# Benchtop gluing robot with two work tables and two syringes

## Who needs it
Assemblers of phones and small electronics, who run their machines in shifts and repair them themselves. One table must be loaded while the robot glues on the other. Two like parts are glued at once.

## Work
- Travel: 500 mm sideways, 400 mm front to back, 100 mm upright
- Speed: 800 mm/s level, 320 mm/s upright
- Load: 11 kg on each table, 5 kg on the upright axis with its tool
- Returns to a taught point within 0.05 mm
- Work up to 80 mm tall passes under the raised needles
- Distance between needles adjustable from 65 to 170 mm; each needle's height set by itself
- A fresh syringe runs the taught program without re-teaching

## Connections and space
- 30 ml syringes, 25.4 mm outside, with Luer-lock needles
- Air up to 0.7 MPa through 4 mm hose
- 230 V, 320 W
- At least 6 inputs and 6 outputs for neighbouring machines
- Within 850 mm wide, 700 mm deep and 700 mm high, wherever the axes stand; outside leads not counted
- At most 70 kg

## Safety
- The tool must not sink when power fails
- An emergency stop halts a fully loaded level axis within 80 mm; restarting takes a deliberate act
- The hand that loads one table must not meet moving parts

## Business
- 300 a year, middle price class
- Plant technicians change drives, wearing parts and electronics with hand tools, using catalogue parts, without squaring the axes again

**Design reasoning**

## What the loads ask

A loaded table with its saddle is about 12.4 kg. At 0.8 m/s it holds ½ × 12.4 × 0.8² = 4.0 J. The head with a full tool comes to about 12 kg. On Z I count slide and tool at 2.6 kg plus another 5 kg, so 75 N hangs on the drive.

## Who moves: the tables or the bridge

| Choice | Taken | Rejected | Why |
|---|---|---|---|
| Front to back | Two tables under a fixed bridge | Bridge travelling over fixed tables | It would move over 17 kg (beam 5, head 12) and sweep across the loading hand |
| X and Y drive | Belt, 60 mm a turn: 800 rpm | Screw, 10 mm lead | 4,800 rpm, too fast for a stepper with useful torque |
| Z drive | Ball screw, 10 mm lead | The same belt | 75 N × 60 mm / 2π = 0.72 N m, more than the 0.6 N m brake holds |
| Frame | Dowelled extrusions and plates | Welded frame | It needs machining after welding; here drill jigs set the accuracy |

The tables are 190 × 156 mm, 255 mm between centres, with M4 threads at 40 mm. Fully forward, a table's rear edge stands 75 mm ahead of the syringes' clamp knobs, so the syringes don't pass over it while it is loaded.

## Force on each axis

- **X, Y1, Y2.** A 1.5 N m stepper on a 20-tooth pulley gives 1.5 × 2π / 0.06 = 157 N at stall. At speed 0.9 N m gives 94 N, so 12.4 kg accelerates at 7.6 m/s². The hubless pulley puts the belt's middle 15 mm from the motor's face: 157 × 15 / 50.3 mm³ = 47 MPa of bending in the 8 mm shaft at that face. The motor allows 200 N there, so belt preload stays near 80 N a run.
- **Z.** 320 mm/s is 1,920 rpm. There 0.4 N m gives 226 N at 90% efficiency, against 75 N of weight. A spring pulling 7 to 34 N eases the motor. The brake needs 75 × 10 / 2π = 0.12 N m and has 0.6.

On X and Y, polyurethane buffers, a pair at each end, take 5 J in 6 mm. A loaded table brings 4.0 J, and a motor still pushing adds 157 N × 6 mm = 0.9 J. Together that is 4.9 J on estimated masses: too near 5, so stronger buffers must be chosen.

## Guides at the worst place

- **Y:** one 15 mm rail, two blocks 40 mm between centres. 108 N at the table's front edge makes a couple of 108 × 78 / 40 = 211 N; at its side edge, 10 N m of roll.
- **X:** two 12 mm rails 68 mm apart. The 5 kg tool at the needle line, 188 mm ahead, pulls 49 × 188 / 68 = 135 N on the upper pair.
- **Z:** one 15 mm rail, blocks 44 mm between centres: 49 × 143 / 44 = 159 N. A stall against a stop is worse, since the stops stand 39 mm beside the screw: 850 × 39 / 44 = 753 N. The slide's screws have 0.5 mm of play in their holes, ten times the 0.05 mm allowed, and such a stop could use it up. So two dowels hold the slide to the guide's spacer and two to the nut's bracket. The spacer's, 70 mm apart, each carry 425 N upright and 850 × 39 / 70 = 474 N sideways. The spacer's own M3 screws into the guide's blocks still have 0.4 mm of play, and only their grip meets the 753 N; whether it holds must be tested.

The head's own weight and the accelerations come on top. Blocks of these sizes carry kilonewtons.

The beam is an H on its side, 122 mm high: rails and belt in front of the web, motor and cables behind. A closed box would twist less, but would shut in the motor and tensioner.

## Two needles that agree

A wide miniature rail is the crossbar. Two sliders run on it and lock on a ground rod. The air caps touch at 55 mm pitch; the end posts stop the sliders at 190 mm. An M4 screw with a knob moves each syringe up and down over 16 mm. The needle's hub sits in a 6 mm bore with 0.05 mm play, and its shoulder sets the height.

Each syringe has its own timed valve; a shared ejector works against drips. One regulator serves both.

## Pieces and processes for 300 a year

No piece justifies a mould or casting die. Extrusion dies are cheap enough for the long profiles.

| Pieces | Material | Process and what it asks |
|---|---|---|
| Shell, nose, covers, floor, tray | Steel DC01, 1.5 to 3 mm | Laser, fold or roll; bare metal at clamped faces and earth studs |
| Column pads | Steel S235, 8 mm | Laser, then jig drilling |
| Y beds, saddles, carriage, cross members, beam, columns | 6063-T6 | Extruded; rail seats milled where needed |
| Tables, Z plates, bearing blocks, belt clamps, sliders | 6061-T6 | Milled from plate or bar |
| Idler axles, height screws | 42CrMo4 | Turned |
| Needle guides and bushes | Brass C360 | Milled, turned |
| Barrel bushes | Acetal | Turned |

Motors, drivers, guides, belts, ball screw, bearings, supplies, valves and switches are bought.

## Cables, air and the stop circuit

The X motor's cable climbs inside the right column. The head's cables climb the left one and go on through a drag chain with 20 mm of inside width. The air hose rises behind the bridge and joins them in the chain.

The stop button cuts the switched 24 V rail, which closes Z's brake, while the controller brakes X and Y. A contactor drops the motor supply after 0.5 s. Only RESET closes it again.

## Squared once, and what service keeps

Dowels run from Y beds to rear cross member, pads, columns and beam. Assembly follows that chain: floor and members, Y axes, shell, nose and tables, bridge, Z, electrics tray, head cover, syringes.

For service, the nose comes away once tables and Y covers are off, and uncovers the Y tensioners. The rear panel uncovers the Y motors, the beam's cover the X motor and the head cover the Z drive. Eight screws free the tray with the electrics. The dowelled frame stays together throughout.

## Check against the brief

| Target | Verdict |
|---|---|
| Travel 500 / 400 / 100 mm | Met: 504, 404 and 102 mm are free between the buffers. At 75 mm pitch both needles share 425 mm of X, at 190 mm only 310 |
| 800 and 320 mm/s | To be tested; the motors have the force by calculation |
| 11 kg and 5 kg | To be tested; drives and guides carry it by calculation |
| 0.05 mm repeatability | To be tested; there are no encoders, so lost steps go unseen until homing |
| Work 80 mm tall | Met: 102 mm under the needles as drawn; the height setting shifts this by −9 to +7 |
| Pitch 65 to 170 mm, separate heights | Met: 55 to 190 mm, 16 mm each |
| Fresh syringe without teaching | To be tested; the hub is centred, a bent needle is not |
| Syringes, needles, air | Syringes and needles met: 25.4 mm barrels in 25.6 mm bushes, Luer locks. Air **missed:** the regulator sets up to 0.69 MPa, one pressure for both syringes; a type that reaches 0.7 must replace it |
| 230 V, 320 W | To be tested: the supplies can deliver 320 + 50 W, and their losses come on top. The highest draw must be worked out and the drivers' currents set to keep it within 320 W |
| 6 inputs, 6 outputs | Met: 8 and 8 |
| 850 × 700 × 700 mm | Met only without guard: 762 mm swept by the crossbar, about 630 deep, 618 high. Whether guard, gates and doors fit into the 44 mm left on each side, 70 in depth and 82 in height must be checked, as must the brake on top of the ball screw, which makes the head taller |
| 70 kg | Estimated 56 kg without the guard, for which 14 kg are left; to be weighed with it |
| No sinking | **Missed:** the brake holds 0.6 against 0.12 N m, but the slide can drop a little before it closes. It acts through the Z belt, so a broken belt lets the slide down. It must sit on the ball screw instead, and close while the motor still holds and whenever the belt breaks. Its seat above the belt, an early signal when power fails and a sensor for the belt have to be worked out |
| Stop within 80 mm | 4.0 J / 94 N = 43 mm at best, about 50 mm with the controller's ramp, plus reaction time; to be tested. Should the controller fail, the motors can drive on for 0.5 s, or 400 mm: braking that doesn't need it must be worked out |
| Deliberate restart | To be tested; the circuit needs RESET |
| Loading hand safe | **Missed.** The machine is open: axes can pinch and Z can drive a needle down. The robot itself must bring a fixed guard that parts each loading place from the head and the other table, with a gate behind the table and a door in front of it. The door must be locked whenever the table moves or the gate is open |
| Repair by technicians | **Missed in part:** the controller board and the balance spring are our own and the ball screw's ends are machined to order, so none of these is a plain catalogue part. Hand tools are enough and the frame stays square, but some work is slow: a Y belt needs table, cover, saddle and guard off, and the tray needs the robot laid on its side. Its 56 kg can crush a hand there, so two people must lay it down. Saddles, carriage and Z spacer are placed on their guide blocks only by screws with 0.4 to 0.5 mm of play, so a new Y belt or block means squaring again: they need shoulders against the blocks. The spring must come from a catalogue, and its pull and posts must be worked out to suit; would the buyer accept board and screw as spares from our stock? |
| Middle price | Not costed; to be priced before release |
| Work in shifts | Not shown: the life of belts, guides and ball screw has to be calculated |

Three more open points: a 16 mm slot stays open under each Y cover's edge (the saddle can catch a finger there, so guard and doors together must cover its whole length), the beam's twist under the overhanging head must be measured, and a full-force stop on Z may still shift the spacer on the guide's blocks.

The model that follows still lacks the guard with its gates and doors, the brake on the ball screw with what closes it in time, a balance spring from a catalogue, shoulders at the guide blocks, braking without the controller, and the stronger buffers and regulator. Release waits for all of these, for the tests, calculations and price still open above, for the beam's measurement and for the buyer's answer.

design.py (build123d, millimetres) builds the pieces and their assembly, and ends with product, the parts list, where each made piece names the folder of its shop programs. Part 1 of 4:

FILE: design.py
"""Benchtop glue robot: a fixed bridge with X and Z, two Y tables, two syringes on one crossbar."""

import math
from collections import namedtuple
from functools import cache

from build123d import *


# x = 0 is the middle of the base, y = 0 the columns' front, z = 0 the bench.
# Pieces of a Y axis, the head or a syringe holder have x = 0 on the middle of that assembly.

# ---------------------------------------------------------------- axes
x_travel, y_travel, z_travel = 500, 400, 100
head_x = -128
y_axis_x = 127.5
y_mid = -152
table_ys = (-142, -148)
z_below = 17                                    # of Z's travel, what is left under the slide: the needles end 2 above the tables
holder_xs = (-56, 19)
overrun, z_overrun = 2, 1                       # from a software limit to its buffer
buffer_d, buffer_h, buffer_stem, stem_l = 8, 3, 4, 3                # on Z
end_buffer_d, end_buffer_h, end_buffer_stud, end_buffers = 12, 13, 8, 24    # on X and Y: a pair at each end takes 5 J in 6 mm

# ---------------------------------------------------------------- sheet and threads
sheet_t = 1.5
pitches = {3: 0.5, 4: 0.7, 5: 0.8, 6: 1.0}
clearances = {3: 3.4, 4: 4.5, 5: 5.5, 6: 6.6}
counterbores = {3: 6, 4: 8, 5: 10}
cap_heads = {3: 5.5, 4: 7, 5: 8.5, 6: 10}
keys = {3: 2.5, 4: 3, 5: 4, 6: 5}
dowel_d, dowel_l, dowel_seat = 4, 10, 3.98      # the seat grips it
frame_dowel_d, frame_dowel_l, frame_dowel_seat = 5, 16, 4.98
rubber_grip = 0.3                               # of a hole on a buffer's stem or a cable sleeve
relief, relief_d = 1.5, 3                       # behind a turned M4 thread
clinch_hole = 4.2                               # for M3 clinch nuts and standoffs
lead_in = 0.4                                   # chamfer at the mouth of bores and reamed holes; clinch parts want a sharp edge

# ---------------------------------------------------------------- base
base_w, base_front, base_rear = 640, -420, 120
shell_low, deck, shell_t, shell_r = 21, 137, 3, 27
inner_x = base_w / 2 - shell_t
panel_x, panel_top, panel_r = inner_x - 0.5, deck - shell_t - 0.5, 23.5
foot_d, foot_tip, foot_h = 34, 30, shell_low
foot_x, foot_ys = base_w / 2 - foot_d / 2, (-340, -128, 85)
floor_t, floor_ys, floor_lip_ys, floor_lip_top = 3, (-425, 116), (-380, -10), 45
floor_top = foot_h + floor_t
hatch_w, hatch_ys = 560, (-261, 7)              # the floor's opening for the electrics
tray_t, tray_laps, tray_screw_xs = 2, (5, 13), (-270, -90, 90, 270)
tray_low, tray_top = foot_h - tray_t, foot_h
pad_t, pad_zs = 8, (shell_low, 110)
pad_x = inner_x - pad_t
member_w, member_h, member_ys = 40, 45, (-292, 50)
member_side, member_deck, member_ports = 5, 9, (24, 36)
member_z, member_top = floor_top + member_h / 2, floor_top + member_h
member_floor_xs, member_way_xs, member_way_d = (-280, -90, 90, 280), (-200, -125), 20
bed_dowel_xs = ((46,), (-72, 46))               # in the front and the rear member, about each Y axis
riser_y, riser_z, riser_d = 68, 92, 22          # where the bridge's cables leave the base

nose_slope, nose_apex = 40, -423
nose_crease, nose_step, nose_plinth, nose_tail = 80, 52, -455, -385
nose_front = nose_apex - (panel_top - nose_crease) * math.tan(math.radians(nose_slope))
nose_low = foot_h - sheet_t
cheek_rear = -400
nose_screw_xs, nose_screw_y = (-290, 0, 290), -400
shoulder_d, shoulder_l, shoulder_thread = 4, 1.8, 4                 # the screws that nose and rear panel slide under
nose_tab_x, nose_tab_w, nose_lock_y = -61, 12, -383                 # under each Y cover
switch_row = 35                                 # down the slope
button_xs = [69 + 31 * k for k in range(4)]
selector_x, selector_size = 198, (23, 31)
start_x, start_size = 232, (18, 24)
stop_x, stop_hole, stop_plate = 285, 22, 45
button_hole, button_bezel, button_depth, stop_depth = 16, 19, 24, 36
socket_z, rocker_x, usb_x, pendant_x = 35, -270, 201, 260
rocker_hole, usb_hole, usb_screws = (19.2, 12.9), (15, 7.5), 30
dsub = {9: (17, 25), 25: (39, 47)}              # IEC 60807-3: shell's width, screws apart

rear_lip, rear_lip_x, rear_screw_zs = 18, 278, (52, 82)
panel_earth_at, pad_earth_at = (-275, 95), (38, 80)
nose_earth_at, shell_earth_at, stud_l = (-250, -440), (-189, 5), 16
rear_lip_xs, rear_lip_y = (-240, -60, 240), base_rear - 12
inlet_at, inlet_hole, inlet_screws = (-232, 95), (28, 31), 40       # IEC 60320 C14
fan_at, fan_size, fan_screws = (32, 88), 60, 50
serial_x, io_x = member_way_xs
air_in_x, regulator_x, air_out_x, bulkhead_d = 265, 200, -25, 12
regulator_d, regulator_screws, unit_flange = 28, 42, 3

# ---------------------------------------------------------------- electrics on their tray
motor_supply_at, motor_supply_size, motor_supply_screws = (-220, -150), (115, 215, 30), (50, 150)
control_supply_at, control_supply_size, control_supply_screws = (-119, -115), (82, 99, 30), (0, 55)
driver_size, driver_screws = (118, 76, 34), 112
driver_xs, driver_ys = (99, 219), (-220, -34)
relay_at, relay_size, relay_screws = (-36, -40), (45, 58, 57), 68
terminal_at, terminal_size, terminal_screws = (18, -46), (22, 52, 22), 62
earth_at, tray_earth_at, vent_at = (-250, 18.5), (-200, -15), (-119, -212)
board_at, board_size, board_screws, board_corner, board_t, standoff_l = (-18, -173), (110, 170), (100, 160), 3, 2, 10
card_at, card_pegs, card_peg_d = (12, -41), (2.9, 38.74), 1.7     # CF card socket
board_z = tray_low + standoff_l
plugs = {                                       # the board's sockets, about its middle
    "driver Z": (47, 8), "driver Y2": (47, 22), "driver X": (47, 36), "driver Y1": (47, 50),
    "home X": (-47, 66), "home Z": (-47, 53), "home Y1": (-47, 40), "home Y2": (47, 65), "valves": (-47, 27),
    "fan": (32, 78), "relay": (-32, 78), "supply": (-16, 78), "serial": (0, 78), "rail": (14, 78), "io": (-46, -12), "brake": (-47, -36), "reset": (-47, -50),
    "buttons": (-31, -78), "selector": (-3, -77), "stop": (18, -78), "usb": (47, -7), "pendant": (35, -78),
}

# ---------------------------------------------------------------- linear guides
Guide = namedtuple("Guide", "w h pitch screw under top block_w block_l across along block_screw thread nipple", defaults=[0])
mgn12 = Guide(12, 8, 25, 3, 3, 13, 27, 35, 20, 15, 3, 3.5)
mgn15 = Guide(15, 10, 40, 3, 4, 16, 32, 42, 25, 20, 3, 4)
eg15 = Guide(15, 12.5, 60, 4, 4.5, 24, 34, 40, 26, 0, 4, 6, 5.7)
mgw9 = Guide(18, 7, 30, 3, 3, 12, 30, 39, 21, 12, 3, 3)
rail_sink = {3: 4.5, 4: 5.3}

# ---------------------------------------------------------------- belt drives, along the shaft from the motor's face
motor_w, motor_l, motor_flange = 56.4, 64, 5
motor_screws, motor_pilot = 47.14, 38.1         # NEMA 23
brake_d, brake_l = 48, 14
Shaft = namedtuple("Shaft", "d length flat belt_w belt_at")
xy_shaft, z_shaft, screw_shaft = Shaft(8, 25, 3.5, 15, 15), Shaft(8, 21, 3.5, 9, 14.5), Shaft(6.35, 21, 2.6, 9, 14.5)
belt_w, belt_at = xy_shaft.belt_w, xy_shaft.belt_at
drive_wall, flat_from, grub_l = 6, 6, 4
teeth, belt_pitch, belt_t, belt_play = 20, 3, 1.3, 0.5
belt_lead = teeth * belt_pitch
pulley_d, flange_d, flange_t = 18.4, 23, 1
pulley_from, pulley_to = (belt_at + side * (belt_w / 2 + belt_play + flange_t) for side in (-1, 1))
idler_bearing, clip_groove = (5, 7.6, 13, 4), (3.2, 0.65)           # 695: bore, inner ring, outside, width
axle_spigot, axle_collar, spigot_l = 8, 15, 7
tension_size, tension_screws, tension_play, idler_window = (20, 50, 12), 38, 6, (32, 26)
jack_size, jack_at, jack_screws, jack_l, jack_z = (10, 30, 10), 21, 19, 20, 5.5
jaw_groove, jaw_teeth, belt_squeeze = 2, 6, 0.2    # on each of the belt's ends
clamp_l, clamp_ys, clamp_heel, jaw_t = 2 * jaw_teeth * belt_pitch + 1, (-16, 8), 2, 6
clamp_screws, clamp_screw_y, x_clamp_fixings, y_clamp_fixings = 27, -10.5, 14, 10
x_clamp_h, y_clamp_t, y_neck_l, y_neck_w = 10, 8, 18, 8.5
washer_t, lock_t = 0.8, 0.5
sensor_w, sensor_t, sensor_h, sensor_screw_y, sensor_screws = 13.4, 7, 13, 11.5, 7
flag_l, flag_h, flag_foot, flag_t, flag_screw_in, flag_screws = 20, 21, 11, 1, 7, 12

# ---------------------------------------------------------------- Y axes
cover_w, cover_l, cover_top, cover_lip = 133, 520, 169, 153
cover_screws = (102, 492)
end_t, end_w, end_lip, end_tongue, end_low, end_r = 5, 129, 22, 68, 108, 3
bed_l = cover_l - 2 * end_t
bed_floor, bed_ledge, bed_seat, bed_top = member_top + 6, 112, 116, deck - shell_t
bed_toe, bed_left, bed_box, bed_right = -78, (-54, -44), (17, 23), 60
bed_deck, bed_screw_xs = 8, (-61, 33)
bed_ports, bed_port_z, bed_bulb = 47, 126.5, 9                      # the ribs that take the end plates' screws
deck_window, deck_screw_ys = (-40, 64), (-352, -152, 48)
guard_w, guard_screws = 25, 180
y_drive_z, y_idler_y, y_span, y_clamp_y = 104, -401, 476, -11
y_rail_l, y_rail_holes, y_sensor_x = 508, 9, -36
y_sensor_y = y_mid + y_travel / 2
y_lead_y, y_lead_z, y_lead_d = y_sensor_y - 20, bed_ledge + 5, 8
saddle_w, saddle_l, saddle_wall, saddle_floor, saddle_r = 152, 92, 7, 6, 9
saddle_pad_w, saddle_pad_t, saddle_sink = 48, 12, 5.5
saddle_pad_l = bed_l - y_travel - 2 * (overrun + end_buffer_h)
saddle_low = bed_seat + eg15.top
table_w, table_d, table_t, table_top, table_r = 190, 156, 10, 182, 3
table_grid, table_holes, table_screws = 40, (5, 4), (saddle_w - saddle_wall, 76)
phone_size, phone_ats = (62, 118, 10), ((-30, -1), (48, -5))

# ---------------------------------------------------------------- bridge
column_t, column_d, column_zs = 22.5, 120, (16, 483)
column_inner, column_outer, column_end, column_web = 5, 2.5, 3, 9   # walls
groove_ys, groove_w, groove_deep, cap_screw_in = (34, 86), 3.5, 5, 13
foot_screw_ys, foot_screw_zs, beam_screw_ys, access_d = (16, 104), (38, 100), (16, 50), 11
foot_dowel_z, beam_dowel_y, beam_dowels = 69, 46, 70
plug_d, plug_h = 13, 1
beam_z, beam_h, beam_front, beam_rear, beam_flange, beam_bevel = 419, 122, 3, 118, 10, (7, 4)
beam_top = beam_z + beam_h / 2
beam_port = beam_h / 2 - beam_flange / 2
x_motor_y, beam_skin, beam_boss = 51, 5, (10, 8)
web_y = x_motor_y - drive_wall
x_seat_y, x_rails, x_rib, x_rail_l, x_rail_holes = 30, 68, 14, 610, 24
x_span, x_sensor_z, x_lead_d = 578, 400, 6
beam_air_at = (-95, 400)
left_way_z, right_way_z = 420, 451
strip_h, strip_ys, strip_lines, strip_screw_x = 84, (4, 7), 50, 312
back_screw_xs = (-300, -100, 100, 280)
carriage_l, carriage_web, ear_t, ear_top, x_blocks = 84, 8, 7, 50, 48
carriage_back = x_seat_y - mgn12.top
carriage_screw_xs, carriage_dowel_x = (-x_clamp_fixings / 2, x_clamp_fixings / 2), 24
end_block_x, end_block_h = x_travel / 2 + carriage_l / 2 + overrun + end_buffer_h, 80
end_block_screw, x_buffer_y = (313, 68), 15

link_pitch, link_h, link_pin = 20, 15, 5
link_w, link_room = 28, 20
link_turn, link_stop = 48, 50                   # how far one link turns on the next: in the bend, and at most
chain_y, chain_start, chain_links, chain_lying = 84, -290, 33, 13
chain_z = beam_top + link_h / 2 + 0.2
chain_end_x, shelf_tail_x, cable_window = -30, -14, (-25, 584)
chain_way_x, chain_way, chain_screw_x = -309, (19, 20), -295

# ---------------------------------------------------------------- head
head_w, head_front, head_r, head_zs = 88, -85, 7.5, (352, 618)
head_back, hood_back, hood_low = -2, 65, 517
head_screw_y, head_screw_zs = -10, (380, 565)
inside = head_w / 2 - sheet_t
z_back_ys, z_back_zs = (-16, -4), (354, 593)
z_face, z_top = z_back_ys[0], z_back_zs[1]
z_top_t, z_top_ys, z_top_screw_xs = 8, (-78, 60), (-20, 20)
z_way_x, z_way_d = 35.5, 10
z_ways = {"cables": (-z_way_x, 48), "valves": (z_way_x, 48), "sensor": (22, -61.5)}
z_screw_x, z_screw_y, z_screw_d, z_lead, z_span = 19, -33, 12, 10, 66
z_motor_y = z_screw_y + math.sqrt(z_span**2 - z_screw_x**2)
z_motor_play, shim_t, locknut_h, locknut_pitch = 3, 0.5, 5.3, 0.75
fixed_bearing, free_bearing = (8, 12.5, 22, 7), (6, 10.2, 19, 6)
bearing_front, fixed_h, free_h, free_at = -47, 18, 12, 357
bearing_screw_xs, bearing_dowel_xs, fixed_screw_ys = (-34, -6), (4, 35), (-41, -26)
z_rail_x, z_rail_zs, z_rail_first, z_rail_holes, z_buffer_y = -20, (383, 573), 398, 5, -41
z_groove_w, z_groove_deep = 16, 1.5             # the rail bears on its right wall
spacer_z, spacer_sink, spacer_dowel_zs, z_blocks = 445, 7, (406, 476), 44
spacer_zs = (z_back_zs[0] + free_h + buffer_h + z_overrun + z_below, z_top - fixed_h - buffer_h - z_overrun - (z_travel - z_below))
nut_d, nut_flange, nut_flats, nut_circle, nut_zs = 24, 40, 30, 32, (434, 464, 474)
bracket_low, bracket_screws, bracket_screw_z, bracket_dowel_z = 430, 28, 446, 436
slide_w, slide_ys, slide_zs = 76, (-60, -50), (254, 482)
fork_w, fork_top, fork_r = 34, 273, 6.5         # slide and tool bracket end in two feet behind the holders
apron_y, apron_zs, apron_screw_zs = -82, (267, 374), (290, 350)
key_way_d, key_way_z = 8, 383                                       # for the key that reaches the carriage's screws
spring_x, spring_y, spring_d, spring_wire, spring_free, spring_coils = -20, -71, 18, 1.4, 74, 32
post_zs, post_d, post_neck, post_groove = (396, 584), 10, 4, 2
post_size, post_thread, post_relief, post_relief_d = 6, 9.5, 2, 4.5
spring_l = post_zs[1] - post_zs[0] - post_neck
shelf_t, shelf_top, shelf_low, shelf_rear, shelf_screws = 3, 513, 487, 100, (50, 494)
valve_xs, valve_ys, valve_top, valve_outlets = (29.5, 39.5), (8, 54), 558, ((30, 528), (16, 528))
valve_inlet, valve_knob, elbow_l = (45, 550), (23, 546), 12
fitting_d, fitting_x, elbow_x = 8, 51, 48.5
hood_notch_ys, hood_notch_top = (9, 52), 557

# ---------------------------------------------------------------- tool
crank_t, crank_ys, crank_top, crank_screws, crank_dowels = 12, (-95, -87), 314, 46, 65
plate_dowels = (64, 298)
plate_ys, plate_w, plate_step, plate_zs, plate_screws = (-103, -95), 202, 150, (275, 306, 316), (46, 306)
bar_z, bar_l, bar_holes = 284, 262, 9
bar_post_x, bar_post_w, bar_post_zs, bar_post_front = 120, 10, (266, 312, 328), -117
rod_d, rod_y, rod_z = 5, -110, 320
slider_w, slider_back, slider_t, slider_front = 40, plate_ys[0] - mgw9.top, 8, -139
slider_zs = (245, 254, 305, 315)
lug_w, lug_ys, lug_zs = 16, (-118, -104.5), (312, 327)
pin_x, pin_y, pin_d = 13, -130, 4
lift_ys, lift_zs = (-141, -124), (263, 296)
lift_thread, lift_lock_z, slider_sink = 16, 288, 2.7
knob_d, knob_zs, knob_neck, knob_journal, knob_shoulder, knob_tip = 10, (333, 357), 8, 5, 303, 279
knob_clip_z = slider_zs[2] - 0.05
holder_w, holder_t, holder_zs, holder_toe, holder_screw_z = 41, 8, (226, 238, 295), 22, 275
holder_front = lift_ys[0] - holder_t
syringe_y = -165
ring_w, ring_front, ring_zs, ring_bore, ring_screws = 42, -184, (282, 293), 28, 33
bush_flange, bush_top, star_d = 31, 297, 22
nest_w, nest_front, nest_t, nest_bore, nest_screws, nest_tip = 20, -175, 8, 10, 12, 213
nest_hub, nest_needle, nest_cone, nest_nose = 6, 4.5, 3, 6          # the bush's two bores and the cone between them
barrel_d, barrel_bore, barrel_zs, barrel_wings, barrel_rim = 25.4, 22.6, (227, 236, 240, 348), (42, 26), 2.5
glue_top, needle_tip, cap_w, cap_seal_z, cap_top = 296, 201, 55, 340, 376
hose_d = 4

X, Y, Z = Vector(1, 0, 0), Vector(0, 1, 0), Vector(0, 0, 1)
CUT = Mode.SUBTRACT
UP = (Align.CENTER, Align.CENTER, Align.MIN)


# ================================================================ patterns and features

def both(half, about=0):
    return about - half, about + half


def middle(pair):
    return (pair[0] + pair[1]) / 2


def row(count, pitch, about=0):
    return [about + pitch * (k - (count - 1) / 2) for k in range(count)]


def grid(xs, ys, zs):
    """Every point of these x, y and z; a single number stands for itself."""
    xs, ys, zs = ([v] if isinstance(v, (int, float)) else v for v in (xs, ys, zs))
    return [Vector(x, y, z) for x in xs for y in ys for z in zs]


def frame(origin, z_dir, x_dir=None):
    return Location(Plane(origin=origin, z_dir=z_dir, x_dir=x_dir))


def on(place, points):
    return [(place * Pos(p)).position for p in points]


def block(xs, ys, zs, mode=Mode.ADD):
    with Locations((middle(xs), middle(ys), middle(zs))):
        Box(*(abs(b - a) for a, b in (xs, ys, zs)), mode=mode)


def pins(spots, way, d, length, mode=Mode.ADD):
    with Locations(*[frame(s, way) for s in spots]):
        Cylinder(d / 2, length, align=UP, mode=mode)


def outline(*corners, mode=Mode.ADD):
    """A polygon in the open sketch; a corner's third number rounds it."""
    face = Face(Wire.make_polygon([c[:2] for c in corners]))
    for c in corners:
        if len(c) > 2:
            face = face.fillet_2d(c[2], [face.vertices().sort_by_distance((*c[:2], 0))[0]])
    add(face, mode=mode)


def mirrored(half):
    """The corners of an outline that is symmetric about its second axis."""
    return [*half, *[(-c[0], *c[1:]) for c in reversed(half)]]


def folded(face, t, r):
    """The corners of a sheet whose one face follows these points, with the metal on their left; r is the inside radius."""
    ways = [(Vector(b) - Vector(a)).normalized() for a, b in zip(face, face[1:])]
    near, far = [], []
    for p, a, b in zip(face, [ways[0], *ways], [*ways, ways[-1]]):
        q, turn = Vector(p) + Z.cross(a + b) * (t / (1 + a.dot(b))), a.cross(b).Z
        radii = [(), ()] if abs(turn) < 1e-6 else [(r + t,), (r,)] if turn > 0 else [(r,), (r + t,)]
        near.append((*p, *radii[0]))
        far.append((q.X, q.Y, *radii[1]))
    return near + far[::-1]


def turned(*profile, mode=Mode.ADD):
    """A body of revolution about z through these (diameter, z)."""
    with BuildSketch(Plane.XZ) as half:
        outline(*[(p[0] / 2, *p[1:]) for p in profile])
    revolve(half.sketch, Axis.Z, mode=mode)


Drilling = namedtuple("Drilling", "kind at way d depth through head sink")
hole_table = []                                 # every hole of the piece, as its drawing lists them


def holes(kind, spots, way, d, depth, through=True, head=0, sink=0):
    pins(spots, way, d, depth, CUT)
    hole_table.extend(Drilling(kind, Vector(s), way, d, depth, through, head, sink) for s in spots)


def drilled(spots, way, d, depth, through=True):
    holes("drill", spots, way, d, depth, through)


def chamfered(spots, way, d, head):
    with Locations(*[frame(s, way) for s in spots]):
        Cone(head / 2, d / 2, (head - d) / 2, align=UP, mode=CUT)


def bored(spots, way, d, depth, through=True):
    holes("bore", spots, way, d, depth, through, d + 2 * lead_in)
    chamfered(spots, way, d, d + 2 * lead_in)


def reamed(spots, way, d, depth, through=True, pilot=0.2):
    """pilot: how much smaller a blind hole's last millimetre stays."""
    holes("ream", spots, way, d, depth, through, d + 2 * lead_in)
    chamfered(spots, way, d, d + 2 * lead_in)
    if not through:
        pins(spots, way, d - pilot, depth + 1, CUT)


def cleared(spots, way, size, depth):
    drilled(spots, way, clearances[size], depth)


def counterbored(spots, way, size, depth, sink):
    holes("counterbore", spots, way, clearances[size], depth, True, counterbores[size], sink)
    pins(spots, way, counterbores[size], sink, CUT)


def countersunk(spots, way, size, depth):
    head = round(2.24 * size + 0.1, 1)          # ISO 10642
    holes("countersink", spots, way, clearances[size], depth, True, head)
    chamfered(spots, way, size, head)


def tapped(spots, way, size, depth, through=False):
    holes("tap", spots, way, size, depth, through)
    if not through:
        pins(spots, way, size - pitches[size], depth + 2 * pitches[size], CUT)


def set_screw(spots, way, size, reach, bore):
    """A thread that runs into a bore whose axis lies at reach."""
    tapped(spots, way, size, round(reach - math.sqrt(bore**2 - size**2) / 2 + 0.1, 1), through=True)


def ports(spots, way, size, depth):
    """Threads in the ends of an extrusion's screw ports."""
    holes("port", spots, way, size, depth, False)


# ---------------------------------------------------------------- places that several pieces share
y_axes = [Pos(x, 0, 0) for x in both(y_axis_x)]
head = Pos(head_x, 0, 0)
holders = [head * Pos(x, 0, 0) for x in holder_xs]
y_ends = both(cover_l / 2, y_mid)
nose_tuck = y_ends[0]                           # the nose's upper edge bears on the Y end plates

x_motor = frame((x_span / 2, x_motor_y, beam_z), -Y, Z)
x_idler = frame((-x_span / 2, x_motor_y, beam_z), -Y, X)
y_motor = frame((bed_right, y_idler_y + y_span, y_drive_z), -X, -Y)
y_idler = frame((bed_right, y_idler_y, y_drive_z), -X, Y)
z_motor = frame((0, z_motor_y, z_top), Z, -X)
z_spindle = frame((z_screw_x, z_screw_y, z_top), Z, X)
x_sensor = frame((-x_travel / 2, web_y, x_sensor_z), -Y, Z)
y_sensor = frame((y_sensor_x, y_sensor_y, bed_ledge), Z, X)
z_sensor = frame((*z_ways["sensor"], z_top), -Z, Y)
x_flag = frame((0, carriage_back, x_sensor_z - flag_t / 2), Y, Z)
y_flag = frame((y_sensor_x - flag_t / 2, 0, saddle_low), -Z, X)
z_flag = frame((z_ways["sensor"][0], z_ways["sensor"][1] - flag_t / 2, slide_zs[1]), Z, Y)
x_clamp = frame((0, x_motor_y - belt_at, beam_z + pulley_d / 2), Z, X)
y_clamp = frame((bed_right - belt_at, y_clamp_y, y_drive_z + pulley_d / 2), Z, -Y)
y_clamp_h = saddle_low - y_drive_z - pulley_d / 2
x_clamp_fix_z = x_clamp.position.Z + 5.5

motor_holes = grid(both(motor_screws / 2), both(motor_screws / 2), 0)
tension_holes = grid(0, both(tension_screws / 2), 0)
jack_holes = grid(jack_at, both(jack_screws / 2), 0)
sensor_holes = grid(both(sensor_screws / 2), sensor_screw_y, 0)
jaw_holes = grid(both(clamp_screws / 2), clamp_screw_y, 0)
jaw_grooves = row(2 * jaw_teeth, belt_pitch)
y_neck_holes = grid(both(y_clamp_fixings / 2), clamp_ys[0] + y_neck_w / 2, y_clamp_h)
flag_holes = grid(flag_screw_in, both(flag_screws / 2), 0)
nut_holes = [Vector(z_screw_x, z_screw_y, nut_zs[1]) + X.rotate(Axis.Z, a) * nut_circle / 2 for a in (30, 150, 210, 330)]

slope_normal = Vector(0, -1, 0).rotate(Axis.X, -nose_slope)
slope = frame((0, nose_apex, panel_top), slope_normal, X)           # its y runs up the slope
plinth = frame((0, nose_plinth, socket_z), -Y, X)
rear = frame((0, base_rear, 0), Y, -X)


def on_slope(x):
    return slope * Pos(x, -switch_row, 0)


def on_rear(x, z=member_z):
    return rear * Pos(-x, z, 0)


def block_holes(guide, z=0):
    return grid(sorted(set(both(guide.along / 2))), both(guide.across / 2), z)


x_guides = [frame((0, x_seat_y, z), -Y, X) for z in both(x_rails / 2, beam_z)]
y_guide = frame((0, 0, bed_seat), Z, Y)
z_guide = frame((z_rail_x, z_face + z_groove_deep, 0), -Y, Z)
bar_guide = frame((0, plate_ys[0], bar_z), -Y, X)
x_block_places = [g * Pos(x, 0, 0) for g in x_guides for x in both(x_blocks / 2)]
y_block_places = [y_guide * Rot(0, 0, turn) * Pos(eg15.block_l / 2, 0, 0) for turn in (180, 0)]    # their grease nipples face outward
z_block_places = [z_guide * Pos(z, 0, 0) for z in both(z_blocks / 2, spacer_z)]
z_rail_hole_zs = [z_rail_first + mgn15.pitch * k for k in range(z_rail_holes)]
spacer_screw_zs = row(3, z_blocks / 2, spacer_z)
ear_zs = both(ear_top - ear_t / 2, beam_z)
driver_places = [Pos(x, y, tray_top) * Rot(0, 0, turn) for y, turn in zip(driver_ys, (0, 180)) for x in driver_xs]
motor_supply_holes, control_supply_holes = [[Vector(*at, 0) + p for p in grid(sorted(set(both(a / 2))), both(b / 2), tray_low)]
                                            for at, (a, b) in ((motor_supply_at, motor_supply_screws), (control_supply_at, control_supply_screws))]
unit_holes = [*[p for place in driver_places for p in on(place, grid(both(driver_screws / 2), 0, 0))],
              *grid(relay_at[0], both(relay_screws / 2, relay_at[1]), tray_top),
              *grid(terminal_at[0], both(terminal_screws / 2, terminal_at[1]), tray_top)]
board_holes = grid(both(board_screws[0] / 2, board_at[0]), both(board_screws[1] / 2, board_at[1]), tray_low)
tray_holes = grid(tray_screw_xs, (hatch_ys[0] - tray_laps[1] / 2, hatch_ys[1] + tray_laps[1] / 2), tray_low)
nose_screw_spots, rear_lip_spots = grid(nose_screw_xs, nose_screw_y, foot_h), grid(rear_lip_xs, rear_lip_y, foot_h)
nose_lock_spots = grid(both(y_axis_x, nose_tab_x), nose_lock_y, deck)
guard_spots = grid(bed_right - drive_wall / 2, row(3, guard_screws, y_mid), deck)

# The chain of dowels that squares the axes: Y beds > rear member > pads > columns > beam. The front member keeps the beds parallel.
member_dowel_xs = [[axis + x for axis in both(y_axis_x) for x in xs] for xs in bed_dowel_xs]
pad_dowel_zs = both(member_ports[1] / 2, member_z)
beam_dowel_zs = both(beam_dowels / 2, beam_z)


# ================================================================ base

@cache
def make_floor():
    half, lip = pad_x - 0.5, panel_x - 2 * floor_t
    with BuildPart() as floor:
        with BuildSketch(Plane.XY.offset(foot_h)):
            outline(*mirrored([(half, floor_ys[0], 3), (half, floor_lip_ys[0]), (lip, floor_lip_ys[0]), (lip, floor_lip_ys[1]), (half, floor_lip_ys[1]), (half, floor_ys[1], 3)]))
            with Locations((0, middle(hatch_ys))):
                RectangleRounded(hatch_w, hatch_ys[1] - hatch_ys[0], 3, mode=CUT)
        extrude(amount=floor_t)
        with BuildSketch(Plane.XZ.offset(-floor_lip_ys[1])):
            outline(*folded([(lip - 10, foot_h), (panel_x, foot_h), (panel_x, floor_lip_top)], floor_t, floor_t))
            mirror(about=Plane.YZ)
        extrude(amount=floor_lip_ys[1] - floor_lip_ys[0])
        cleared(grid(member_floor_xs, member_ys, foot_h), Z, 5, floor_t)
        tapped(grid(both(foot_x), foot_ys, foot_h), Z, 5, floor_t, through=True)
        tapped(nose_screw_spots + rear_lip_spots, Z, 3, floor_t, through=True)
        tapped([p + Z * tray_t for p in tray_holes], Z, 4, floor_t, through=True)
        holes("ream", [(*earth_at, foot_h)], Z, 4, floor_t)         # sharp-edged, for a clinch stud
    return floor.part


@cache
def make_tray():
    """Carries all the electrics, and closes the floor's opening from below."""
    with BuildPart() as tray:
        with BuildSketch(Plane.XY.offset(tray_low)):
            with Locations((0, middle(hatch_ys))):
                RectangleRounded(hatch_w + 2 * tray_laps[0], hatch_ys[1] - hatch_ys[0] + 2 * tray_laps[1], 5)
            with Locations(vent_at):                                # air inlet
                with GridLocations(11, 0, 7, 1):
                    SlotOverall(70, 7, rotation=90, mode=CUT)
        extrude(amount=tray_t)
        cleared(tray_holes + motor_supply_holes, Z, 4, tray_t)
        cleared(control_supply_holes, Z, 3, tray_t)
        tapped(unit_holes, -Z, 3, tray_t, through=True)
        holes("ream", board_holes, Z, clinch_hole, tray_t)          # sharp-edged, for clinch parts
        holes("ream", [(*tray_earth_at, tray_low)], Z, 4, tray_t)
    return tray.part


def member_section():
    with BuildSketch(Plane.YZ) as section:
        RectangleRounded(member_w, member_h, 1)
        RectangleRounded(member_w - 2 * member_side, member_h - 2 * member_deck, 2, mode=CUT)
        with GridLocations(*member_ports, 2, 2):
            Circle((5 - pitches[5]) / 2, mode=CUT)
    return section.sketch


@cache
def make_cross_member():
    section, port_spots = member_section(), grid(both(pad_x), both(member_ports[0] / 2), both(member_ports[1] / 2))
    with BuildPart() as member:
        extrude(section, pad_x, both=True)
        ports(port_spots[:4], X, 5, 14)
        ports(port_spots[4:], -X, 5, 14)
        tapped(grid(member_floor_xs, 0, -member_h / 2), Z, 5, member_deck, through=True)
        tapped(grid([a + b for a in both(y_axis_x) for b in bed_screw_xs], 0, member_h / 2), -Z, 5, member_deck, through=True)
        drilled(grid(member_way_xs, -member_w / 2, 0), Y, member_way_d, member_w)
        reamed(grid(member_dowel_xs[1], 0, member_h / 2), -Z, frame_dowel_seat, member_deck)    # both members are drilled alike
        for side in (-1, 1):
            reamed(grid(side * pad_x, 0, both(member_ports[1] / 2)), X * -side, frame_dowel_seat, frame_dowel_l - pad_t + 0.5, through=False, pilot=0)
    return member.part


def column_pad(side):
    face, inward = side * inner_x, X * -side
    with BuildPart() as pad:
        with BuildSketch(Plane.YZ.offset(face)):
            outline((0, pad_zs[0], 2), (base_rear - sheet_t, pad_zs[0], 2), (base_rear - sheet_t, pad_zs[1], 2), (0, pad_zs[1], 2))
            with Locations((riser_y, riser_z)):
                Circle(riser_d / 2, mode=CUT)
        extrude(amount=-side * pad_t)
        countersunk(grid(face, both(member_ports[0] / 2, member_ys[1]), both(member_ports[1] / 2, member_z)), inward, 5, pad_t)
        tapped(grid(face, foot_screw_ys, foot_screw_zs), inward, 6, pad_t, through=True)
        reamed(grid(face, member_ys[1], pad_dowel_zs), inward, frame_dowel_d, pad_t)
        reamed(grid(face, foot_screw_ys, foot_dowel_z), inward, frame_dowel_seat, pad_t)
        tapped(grid(side * (inner_x - pad_t / 2 - 0.5), base_rear - sheet_t, rear_screw_zs), -Y, 3, 8)
        if side < 0:                                                # the bridge's earth
            tapped([(face, *pad_earth_at)], inward, 4, pad_t, through=True)
    return pad.part


@cache
def make_left_pad():
    return column_pad(-1)


@cache
def make_right_pad():
    return column_pad(1)


@cache
def make_shell():
    """Left bare where the columns and their pads clamp it."""
    with BuildPart() as shell:
        with BuildSketch(Plane.XZ.offset(-base_rear)):
            outline(*folded([(base_w / 2, shell_low), (base_w / 2, deck), (-base_w / 2, deck), (-base_w / 2, shell_low)], shell_t, shell_r - shell_t))
        extrude(amount=base_rear - base_front)
        with BuildSketch(Plane.XY.offset(deck)):
            with Locations(*[(x + middle(deck_window), y_mid) for x in both(y_axis_x)]):
                RectangleRounded(deck_window[1] - deck_window[0], cover_l + 1, 3)
        extrude(amount=-shell_t, mode=CUT)
        countersunk(grid([x + middle(bed_left) for x in both(y_axis_x)], deck_screw_ys, deck) + nose_lock_spots, -Z, 3, shell_t)
        holes("ream", [(*shell_earth_at, deck)], -Z, 4, shell_t)    # for a clinch stud
        for side in (-1, 1):
            drilled(grid(side * base_w / 2, foot_screw_ys, (*foot_screw_zs, foot_dowel_z)), X * -side, 7, shell_t)
            drilled([(side * base_w / 2, riser_y, riser_z)], X * -side, riser_d, shell_t)
    return shell.part


nose_line = [(nose_tuck, panel_top), (nose_apex, panel_top), (nose_front, nose_crease), (nose_front, nose_step),
             (nose_plinth, nose_step), (nose_plinth, nose_low), (nose_tail, nose_low)]


def dsub_window(pins_):
    """The cut-out for a D-sub socket, as a sketch of its own."""
    half = dsub[pins_][0] / 2 + 1.2
    with BuildSketch() as window:
        outline(*mirrored([(half - 1.5, -5, 2), (half, 5, 2)]))
        with GridLocations(dsub[pins_][1], 0, 2, 1):
            Circle(1.6)
    return window.sketch


def open_slots(spots, edge):
    """In a lip under the floor: from each shoulder screw out to the lip's edge at this y, with a flared mouth."""
    half, reach = shoulder_d / 2 + 0.3, edge - spots[0].Y
    with BuildSketch(Plane.XY.offset(nose_low)) as slots:
        with Locations(*[Pos(p.X, p.Y) * Rot(0, 0, 0 if reach > 0 else 180) for p in spots]):
            outline(*mirrored([(half, -half - 1, 2), (half, abs(reach) - 2), (half + 3, abs(reach) + 1)]))
    return slots.sketch


nose_slots, rear_slots = open_slots(nose_screw_spots, nose_tail), open_slots(rear_lip_spots, base_rear - rear_lip)


@cache
def make_nose():
    """Slides on under three shoulder screws; two screws through the deck, under the Y covers, lock it."""
    bend = 2 * sheet_t * math.tan(math.radians(45 - nose_slope / 2))            # from the apex to where the slope is flat
    corner = panel_r / math.cos(math.radians(nose_slope))
    with BuildPart() as nose:
        with BuildSketch(Plane.YZ):
            outline(*folded(nose_line, sheet_t, sheet_t))
        extrude(amount=panel_x, both=True)
        with BuildSketch(Plane(slope)):                             # the shoulders follow the shell
            with Locations((panel_x - panel_r, -corner)):
                Rectangle(panel_r + 1, corner + 20, align=(Align.MIN, Align.MIN))
                Ellipse(panel_r, corner - bend, mode=CUT)
            mirror(about=Plane.YZ)
        extrude(amount=12, both=True, mode=CUT)
        with BuildSketch(Plane(on_slope(0))):
            with Locations(*[(x, 0) for x in (*button_xs, start_x)]):
                Circle(button_hole / 2 + 0.1)
            with Locations((stop_x, 0)):
                Circle(stop_hole / 2 + 0.15)
            with Locations((selector_x, 0)):
                RectangleRounded(selector_size[0] - 2.6, selector_size[1] - 2.6, 0.5)
        extrude(amount=-sheet_t, mode=CUT)
        with BuildSketch(Plane(plinth)):
            with Locations((rocker_x, 0)):
                Rectangle(*rocker_hole)
            with Locations((usb_x, 0)):
                RectangleRounded(*usb_hole, 0.75)
                with GridLocations(usb_screws, 0, 2, 1):
                    Circle(clearances[3] / 2)
            with Locations((pendant_x, 0)):
                add(pendant_window)
        extrude(amount=-sheet_t, mode=CUT)
        extrude(nose_slots, sheet_t, dir=Z, mode=CUT)
        for p in nose_lock_spots:
            block(both(nose_tab_w / 2, p.X), (nose_tuck, nose_lock_y + nose_tab_w / 2), (panel_top - sheet_t, panel_top))
        holes("ream", [(p.X, p.Y, panel_top) for p in nose_lock_spots], -Z, clinch_hole, sheet_t)    # for clinch nuts
        holes("ream", [(*nose_earth_at, nose_low)], Z, 4, sheet_t)  # for a clinch stud
    return nose.part


pendant_window, io_window = dsub_window(9), dsub_window(25)


@cache
def make_right_cheek():
    """Closes the nose's end; its top is rolled to the shell's shoulder."""
    spring_line = panel_top - panel_r
    behind = Plane(slope).offset(-sheet_t)
    inner = folded(nose_line, sheet_t, sheet_t)[len(nose_line):][::-1]
    edge = inner[2][0] + (spring_line - inner[2][1]) * math.tan(math.radians(nose_slope))
    with BuildPart() as cheek:
        with BuildSketch(Plane.YZ.offset(panel_x)):
            outline((cheek_rear, spring_line), (edge, spring_line), *inner[2:6], (cheek_rear, foot_h))
        extrude(amount=-sheet_t)
        arc = Edge.make_circle(panel_r, Plane(origin=(panel_x - panel_r, cheek_rear, spring_line), x_dir=X, z_dir=-Y), 0, 88)
        shoulder = Face.extrude(arc, Y * (nose_front - cheek_rear)).split(behind, Keep.BOTTOM)
        thicken(shoulder, sheet_t, normal_override=-X - Z)
    return cheek.part


@cache
def make_left_cheek():
    right = make_right_cheek()
    with BuildPart() as cheek:
        mirror(right, Plane.YZ)
    return cheek.part


@cache
def make_rear_panel():
    low = nose_low + 2 * sheet_t
    with BuildPart() as panel:
        with BuildSketch(Plane.YZ):
            outline(*folded([(base_rear - rear_lip, nose_low), (base_rear, nose_low), (base_rear, low + 3)], sheet_t, sheet_t))
        extrude(amount=rear_lip_x, both=True)
        with BuildSketch(Plane(rear)):
            outline(*mirrored([(panel_x, low, 1), (panel_x, panel_top, panel_r)]))
            with Locations((-inlet_at[0], inlet_at[1])):
                RectangleRounded(inlet_hole[0] + 0.4, inlet_hole[1] + 0.4, 1, mode=CUT)
            with Locations((-fan_at[0], fan_at[1])):                # fan guard
                for y in row(5, 10):
                    with Locations((0, y)):
                        SlotOverall(2 * round(math.sqrt(26**2 - y**2)), 7, mode=CUT)
            with Locations((-serial_x, member_z)):
                add(pendant_window, mode=CUT)
            with Locations((-io_x, member_z)):
                add(io_window, mode=CUT)
        extrude(amount=-sheet_t)
        drilled(grid((air_in_x, air_out_x), base_rear, member_z), -Y, bulkhead_d + 0.2, sheet_t)
        drilled([(regulator_x, base_rear, member_z)], -Y, regulator_d + 1, sheet_t)
        holes("ream", [(panel_earth_at[0], base_rear, panel_earth_at[1])], -Y, 4, sheet_t)    # for a clinch stud
        cleared(rear_unit_holes + rear_pad_holes, -Y, 3, sheet_t)
        cleared(fan_holes, -Y, 4, sheet_t)
        extrude(rear_slots, sheet_t, dir=Z, mode=CUT)
    return panel.part


rear_pad_holes = grid(both(inner_x - pad_t / 2 - 0.5), base_rear, rear_screw_zs)
rear_unit_holes = grid(both(inlet_screws / 2, inlet_at[0]), base_rear, inlet_at[1]) + grid(both(regulator_screws / 2, regulator_x), base_rear, member_z)
fan_holes = grid(both(fan_screws / 2, fan_at[0]), base_rear, both(fan_screws / 2, fan_at[1]))


@cache
def make_board():
    with BuildPart() as board:
        with BuildSketch():
            RectangleRounded(*board_size, board_corner)
            with GridLocations(*board_screws, 2, 2):
                Circle(1.6, mode=CUT)
            with Locations(*[(card_at[0] + card_pegs[0], y) for y in both(card_pegs[1] / 2, card_at[1])]):
                Circle(card_peg_d / 2, mode=CUT)
        extrude(amount=board_t)
    return board.part


# ================================================================ belt drives, the same on X, Y1 and Y2

def idler_slot(idler):
    with BuildSketch(Plane(idler)) as window:
        SlotOverall(*idler_window)
    return window.sketch


def drive_seats(motor, idler):
    """The motor's pilot and threads, and the idler's window and threads, in the wall that carries them."""
    way = Plane(motor).z_dir
    bored([motor.position], way, motor_pilot + 0.1, drive_wall)
    tapped(on(motor, motor_holes) + on(idler, tension_holes + jack_holes), way, 4, drive_wall, through=True)
    extrude(idler_slot(idler), drive_wall, dir=way, mode=CUT)


@cache
def make_idler_axle():
    """A screw from behind draws its collar against the tension plate."""
    bore, ring, _, _ = idler_bearing
    spigot, tail, end = axle_spigot - 0.2, -spigot_l, pulley_to + 2.5
    with BuildPart() as axle:
        turned((0, tail), (spigot - 1, tail), (spigot, tail + 0.5), (spigot, 0), (axle_collar, 0), (axle_collar, pulley_from - 1), (ring - 0.2, pulley_from - 1), (ring - 0.2, pulley_from),
               (bore, pulley_from), (bore, pulley_to), (clip_groove[0], pulley_to), (clip_groove[0], pulley_to + clip_groove[1]), (bore, pulley_to + clip_groove[1]),
               (bore, end - 0.5), (bore - 1, end), (0, end))
        tapped([(0, 0, tail)], Z, 5, 8)
    return axle.part


@cache
def make_tension_plate():
    with BuildPart() as plate:
        with BuildSketch():
            RectangleRounded(*tension_size[:2], 3)
            with Locations(*tension_holes):
                SlotCenterToCenter(tension_play, clearances[4], mode=CUT)
        extrude(amount=-tension_size[2])
        holes("counterbore", [(0, 0, 0)], -Z, clearances[5], tension_size[2], True, axle_spigot, spigot_l + 0.5)
        pins([(0, 0, 0)], -Z, axle_spigot, spigot_l + 0.5, CUT)
    return plate.part


@cache
def make_jack_block():
    length, width, height = jack_size
    with BuildPart() as jack:
        with BuildSketch():
            with Locations((jack_at, 0)):
                RectangleRounded(length, width, 1)
        extrude(amount=-height)
        cleared([p - Z * height for p in jack_holes], Z, 4, height)
        tapped([(jack_at + length / 2, 0, -jack_z)], -X, 4, length, through=True)
    return jack.part


def belt_clamp(front, height):
    """A toe clamp: only its heel meets the jaw, so that the screws go on squeezing the belt's back as it settles."""
    block(both(clamp_l / 2), (front, clamp_ys[1]), (0, height))
    block(both(clamp_l / 2), (clamp_ys[0] + clamp_heel, clamp_ys[1]), (0, belt_t - belt_squeeze), CUT)


@cache
def make_x_belt_clamp():
    front, under = carriage_back - x_clamp.position.Y, belt_t - belt_squeeze
    with BuildPart() as clamp:
        belt_clamp(front, x_clamp_h)
        tapped([p + Z * under for p in jaw_holes], Z, 3, x_clamp_h - under, through=True)
        tapped(grid(both(x_clamp_fixings / 2), front, x_clamp_fix_z - x_clamp.position.Z), Y, 3, 7)
    return clamp.part


@cache
def make_y_belt_clamp():
    """Its neck rises to the saddle beside the belt's guard."""
    with BuildPart() as clamp:
        belt_clamp(clamp_ys[0], y_clamp_t)
        block(both(y_neck_l / 2), (clamp_ys[0], clamp_ys[0] + y_neck_w), (y_clamp_t, y_clamp_h))
        cleared([p + Z * y_clamp_t for p in jaw_holes], -Z, 3, y_clamp_t)
        tapped(y_neck_holes, -Z, 4, 9.5)
    return clamp.part


def belt_jaw():
    """Takes both of the belt's ends from below, each by six HTD 3M teeth."""
    block(both(clamp_l / 2), clamp_ys, (-jaw_t, 0))
    with BuildSketch(Plane.XZ) as grooves:
        with Locations(*[(x, 0) for x in jaw_grooves]):
            SlotOverall(2 * belt_t, jaw_groove, rotation=90)
    extrude(grooves.sketch, clamp_l, both=True, mode=CUT)


@cache
def make_belt_jaw():
    with BuildPart() as jaw:
        belt_jaw()
        tapped(jaw_holes, -Z, 3, jaw_t, through=True)
    return jaw.part


@cache
def make_x_belt_jaw():
    with BuildPart() as jaw:
        belt_jaw()
        cleared(jaw_holes, -Z, 3, jaw_t)
    return jaw.part


@cache
def make_flag():
    with BuildPart() as flag:
        with BuildSketch(Plane.XZ):
            outline(*folded([(0, flag_h), (0, 0), (flag_foot, 0)], flag_t, flag_t))
        extrude(amount=flag_l / 2, both=True)
        cleared(flag_holes, Z, 3, flag_t)
    return flag.part


# ================================================================ Y axes

def bed_section(stock=0):
    """stock: what the extrusion has on the rail's seat."""
    wall, shoulder, seat = bed_right - drive_wall, -eg15.w / 2, eg15.w / 2 + 0.5
    (inner, outer), (low, top) = both(bed_bulb / 2, bed_ports / 2), both(bed_bulb / 2, bed_port_z)
    rib = [(bed_box[1], low, 1), (outer, low, 1), (outer, top, 1), (inner, top, 1), (inner, bed_ledge, 1)]
    with BuildSketch(Plane.XZ) as section:
        outline((bed_toe, member_top), (bed_right, member_top), (bed_right, bed_top), (wall, bed_top), (wall, bed_floor, 1), (bed_box[1], bed_floor, 2), *rib,
                (seat, bed_ledge), (seat, bed_seat + stock), (shoulder + stock, bed_seat + stock), (shoulder + stock, bed_seat + 3), (shoulder - 5, bed_seat + 3), (shoulder - 5, bed_ledge),
                *[(-c[0], *c[1:]) for c in reversed(rib)], (-bed_box[1], bed_ledge, 1),
                (bed_left[1], bed_ledge, 1), (bed_left[1], bed_top), (bed_left[0], bed_top), (bed_left[0], bed_floor, 1), (bed_toe, bed_floor))
        with Locations(((bed_left[0] + 6 + bed_box[0]) / 2, (bed_floor + bed_ledge - bed_deck) / 2)):
            RectangleRounded(bed_box[0] - bed_left[0] - 6, bed_ledge - bed_deck - bed_floor, 2, mode=CUT)
        with Locations(*[(x, bed_port_z) for x in both(bed_ports / 2)]):
            Circle((5 - pitches[5]) / 2, mode=CUT)
    return section.sketch


@cache
def make_y_bed():
    section = bed_section()
    with BuildPart() as bed:
        extrude(Pos(0, y_mid, 0) * section, bed_l / 2, both=True)
        for y, way in zip(both(bed_l / 2, y_mid), (Y, -Y)):
            ports(grid(both(bed_ports / 2), y, bed_port_z), way, 5, 13)
        tapped(grid(0, row(y_rail_holes, eg15.pitch, y_mid), bed_seat), -Z, 4, bed_seat - bed_ledge + bed_deck, through=True)
        tapped(on(y_sensor, sensor_holes), -Z, 3, bed_deck, through=True)
        tapped(grid(middle(bed_left), deck_screw_ys, bed_top) + [p - Z * shell_t for p in guard_spots], -Z, 3, 8)
        cleared(grid(bed_screw_xs, member_ys, member_top), Z, 5, bed_floor - member_top)
        for xs, y in zip(bed_dowel_xs, member_ys):
            reamed(grid(xs, y, member_top), Z, frame_dowel_d, bed_floor - member_top)
        drilled([(bed_left[0], y_lead_y, y_lead_z)], X, y_lead_d, bed_left[1] - bed_left[0])
        drive_seats(y_motor, y_idler)
    return bed.part


@cache
def make_belt_guard():
    """Lies flush in the deck over belt, pulley and idler; beside it is a slot of 10.5 for the clamp's neck"""
    edge = deck_window[1] - 0.5
    with BuildPart() as guard:
        block((edge - guard_w, edge), both(bed_l / 2, y_mid), (bed_top, deck))
        countersunk(guard_spots, -Z, 3, shell_t)
    return guard.part


end_spots = grid(both(bed_ports / 2), 0, bed_port_z)


def end_section(stock=0):
    """An angle; stock: what its long leg has more than the tongue needs."""
    top, low = cover_top - sheet_t, end_low - stock
    with BuildSketch(Plane.YZ) as section:
        outline((0, low), (end_t, low), (end_t, top - end_t), (end_lip, top - end_t), (end_lip, top), (0, top))
    return section.sketch


@cache
def make_y_end_plate():
    """Its outer face is y = 0; the tongue reaches down through the deck to the bed."""
    section, top = end_section(), cover_top - sheet_t
    with BuildPart() as plate:
        extrude(section, end_w / 2, both=True)
        with BuildSketch(Plane.XZ):
            outline(*mirrored([(end_tongue / 2, end_low, 2), (end_tongue / 2, deck + 0.3, 4), (end_w / 2, deck + 0.3), (end_w / 2, top, end_r)]))
        extrude(amount=-end_lip, mode=Mode.INTERSECT)
        cleared(end_spots, Y, 5, end_t)
        tapped(grid(both(cover_screws[0] / 2), (cover_l - cover_screws[1]) / 2, top), -Z, 4, end_t, through=True)
    return plate.part


@cache
def make_y_cover():
    with BuildPart() as cover:
        with BuildSketch(Plane.XZ):
            outline(*folded([(cover_w / 2, cover_lip), (cover_w / 2, cover_top), (-cover_w / 2, cover_top), (-cover_w / 2, cover_lip)], sheet_t, sheet_t))
        extrude(amount=cover_l / 2, both=True)
        cleared(grid(both(cover_screws[0] / 2), both(cover_screws[1] / 2), cover_top), -Z, 4, sheet_t)
    return cover.part


def saddle_section(stock=0):
    """stock: what the extrusion has on top and underneath."""
    top, inner, floor = table_top - table_t + stock, saddle_w / 2 - saddle_wall, saddle_low + saddle_floor
    with BuildSketch(Plane.XZ) as section:
        half = [(saddle_w / 2, saddle_low, saddle_r), (saddle_w / 2, top), (inner, top), (inner, floor, 3), (saddle_pad_w / 2, floor, 1), (saddle_pad_w / 2, saddle_low + saddle_pad_t, 1)]
        if stock:
            half = [(inner - 5, saddle_low - stock), (inner - 5, saddle_low), *half]
        outline(*mirrored(half))
    return section.sketch


saddle_block_holes = [p for place in y_block_places for p in on(place, block_holes(eg15, eg15.top + saddle_pad_t))]
saddle_clamp_holes = [p + Z * saddle_floor for p in on(y_clamp, y_neck_holes)]
saddle_buffer_spots = [grid(both(end_buffers / 2), y, saddle_low + saddle_pad_t / 2) for y in both(saddle_pad_l / 2)]


def saddle_notches():
    """Room for the buffers at both ends of the pad."""
    with BuildSketch(Plane.XY.offset(saddle_low)) as notches:
        with Locations(*[(0, y) for y in both(saddle_pad_l / 2 + 7.5)]):
            RectangleRounded(saddle_pad_w + 3, 15, 4.5)
    return notches.sketch

@cache
def make_saddle():
    section, notches, top = saddle_section(), saddle_notches(), table_top - table_t
    with BuildPart() as saddle:
        extrude(section, saddle_l / 2, both=True)
        extrude(notches, saddle_pad_t, mode=CUT)
        counterbored(saddle_block_holes, -Z, 4, saddle_pad_t, saddle_sink)
        cleared(saddle_clamp_holes, -Z, 4, saddle_floor)
        drilled(on(y_clamp, [p + Z * (y_clamp_h + saddle_floor) for p in jaw_holes]), -Z, 6, saddle_floor)    # for the key that tightens the belt's jaw
        for spots, way in zip(saddle_buffer_spots, (Y, -Y)):
            tapped(spots, way, 4, end_buffer_stud + 1.5)
        tapped(grid(both(table_screws[0] / 2), both(table_screws[1] / 2), top), -Z, 4, 10)
        reamed(grid(both(table_screws[0] / 2), 0, top), -Z, dowel_seat, dowel_l / 2 + 0.5, through=False)
        tapped(on(y_flag, flag_holes), Z, 3, saddle_floor, through=True)
    return saddle.part


@cache
def make_table():
    with BuildPart() as table:
        with BuildSketch(Plane.XY.offset(table_top)):
            RectangleRounded(table_w, table_d, table_r)
        extrude(amount=-table_t)
        tapped(grid(row(table_holes[0], table_grid), row(table_holes[1], table_grid), table_top), -Z, 4, table_t, through=True)
        counterbored(grid(both(table_screws[0] / 2), both(table_screws[1] / 2), table_top), -Z, 4, table_t, 4.5)
        reamed(grid(both(table_screws[0] / 2), 0, table_top - table_t), Z, dowel_d, dowel_l / 2 + 0.5, through=False)
    return table.part


# ================================================================ bridge

def column_section(side):
    """The inner face is x = 0."""
    room = column_t - column_inner - column_outer
    walls = [column_end, *[y for g in groove_ys for y in both(column_web / 2, g)], column_d - column_end]
    with BuildSketch() as section:
        with Locations((side * column_t / 2, column_d / 2)):
            RectangleRounded(column_t, column_d, 1.5)
        for ys in zip(walls[::2], walls[1::2]):
            with Locations((side * (column_inner + room / 2), middle(ys))):
                RectangleRounded(room, ys[1] - ys[0], 1.5, mode=CUT)
        with Locations(*[(0, y) for y in groove_ys]):
            RectangleRounded(2 * groove_deep, groove_w, 1, mode=CUT)
        with Locations(*[(side * cap_screw_in, y) for y in groove_ys]):
            Circle(1.65, mode=CUT)
    return section.sketch


column_screw_spots = grid(0, foot_screw_ys, foot_screw_zs) + grid(0, beam_screw_ys, both(beam_port, beam_z))


def column(side, way_z):
    section, outward = column_section(side), X * side
    with BuildPart() as post:
        extrude(Pos(0, 0, column_zs[0]) * section, column_zs[1] - column_zs[0])
        cleared(column_screw_spots, outward, 6, column_inner)
        drilled([p + outward * column_t for p in column_screw_spots], -outward, access_d, column_outer)
        drilled(grid(0, riser_y, (riser_z, way_z)), outward, riser_d, column_inner)
        reamed(grid(0, foot_screw_ys, foot_dowel_z) + grid(0, beam_dowel_y, beam_dowel_zs), outward, frame_dowel_d, column_inner)
        ports(grid(side * cap_screw_in, groove_ys, column_zs[1]), -Z, 4, 10)
    return post.part


@cache
def make_left_column():
    return column(-1, left_way_z)


@cache
def make_right_column():
    return column(1, right_way_z)


@cache
def make_column_cap():
    with BuildPart() as cap:
        with BuildSketch():
            with Locations((column_t / 2, 0)):
                RectangleRounded(column_t, column_d, 1.5)
        extrude(amount=sheet_t)
        cleared(grid(cap_screw_in, [y - column_d / 2 for y in groove_ys], 0), Z, 4, sheet_t)
    return cap.part


def beam_section(stock=0):
    """An H on its side: guides and belt in front of the web, motor and cables behind it. stock: what the extrusion has on the rails' seats."""
    top, lip, rib = beam_h / 2, beam_h / 2 - beam_flange, both(x_rib / 2, x_rails / 2)
    seat, boss = x_seat_y - stock, beam_rear - beam_boss[0]
    shoulder, ridge = x_rails / 2 + mgn12.w / 2 - stock, x_seat_y - 2
    half = [(web_y, rib[0], 1), (seat, rib[0]), (seat, shoulder), (ridge, shoulder), (ridge, rib[1] + 2), (web_y, rib[1] + 2, 2), (web_y, lip, 2),
            (beam_front, lip, 0.5), (beam_front, top - beam_bevel[1], 1), (beam_front + beam_bevel[0], top, 2), (beam_rear, top, 0.5), (beam_rear, top - beam_boss[1], 0.5),
            (boss, top - beam_boss[1], 1), (boss, top - beam_skin, 1), (x_motor_y + 6, top - beam_skin, 2), (x_motor_y + 6, lip, 1), (x_motor_y, lip, 2)]
    with BuildSketch(Plane.YZ) as section:
        outline(*half, *[(c[0], -c[1], *c[2:]) for c in reversed(half)])
        with Locations(*[(y, z) for y in beam_screw_ys for z in both(beam_port)]):
            Circle((6 - pitches[6]) / 2, mode=CUT)
    return Pos(0, 0, beam_z) * section.sketch


strip_spots = grid(both(strip_screw_x), strip_ys[0], both(strip_lines / 2, beam_z))
end_block_spots = grid(both(end_block_screw[0]), strip_ys[1], both(end_block_screw[1] / 2, beam_z))
end_block_buffer_spots = grid(end_block_x, x_buffer_y, both(end_buffers / 2))
back_spots = grid(back_screw_xs, beam_rear, both(beam_h / 2 - beam_boss[1] / 2, beam_z))
chain_spots = grid(chain_screw_x, both(4, chain_y), beam_top)
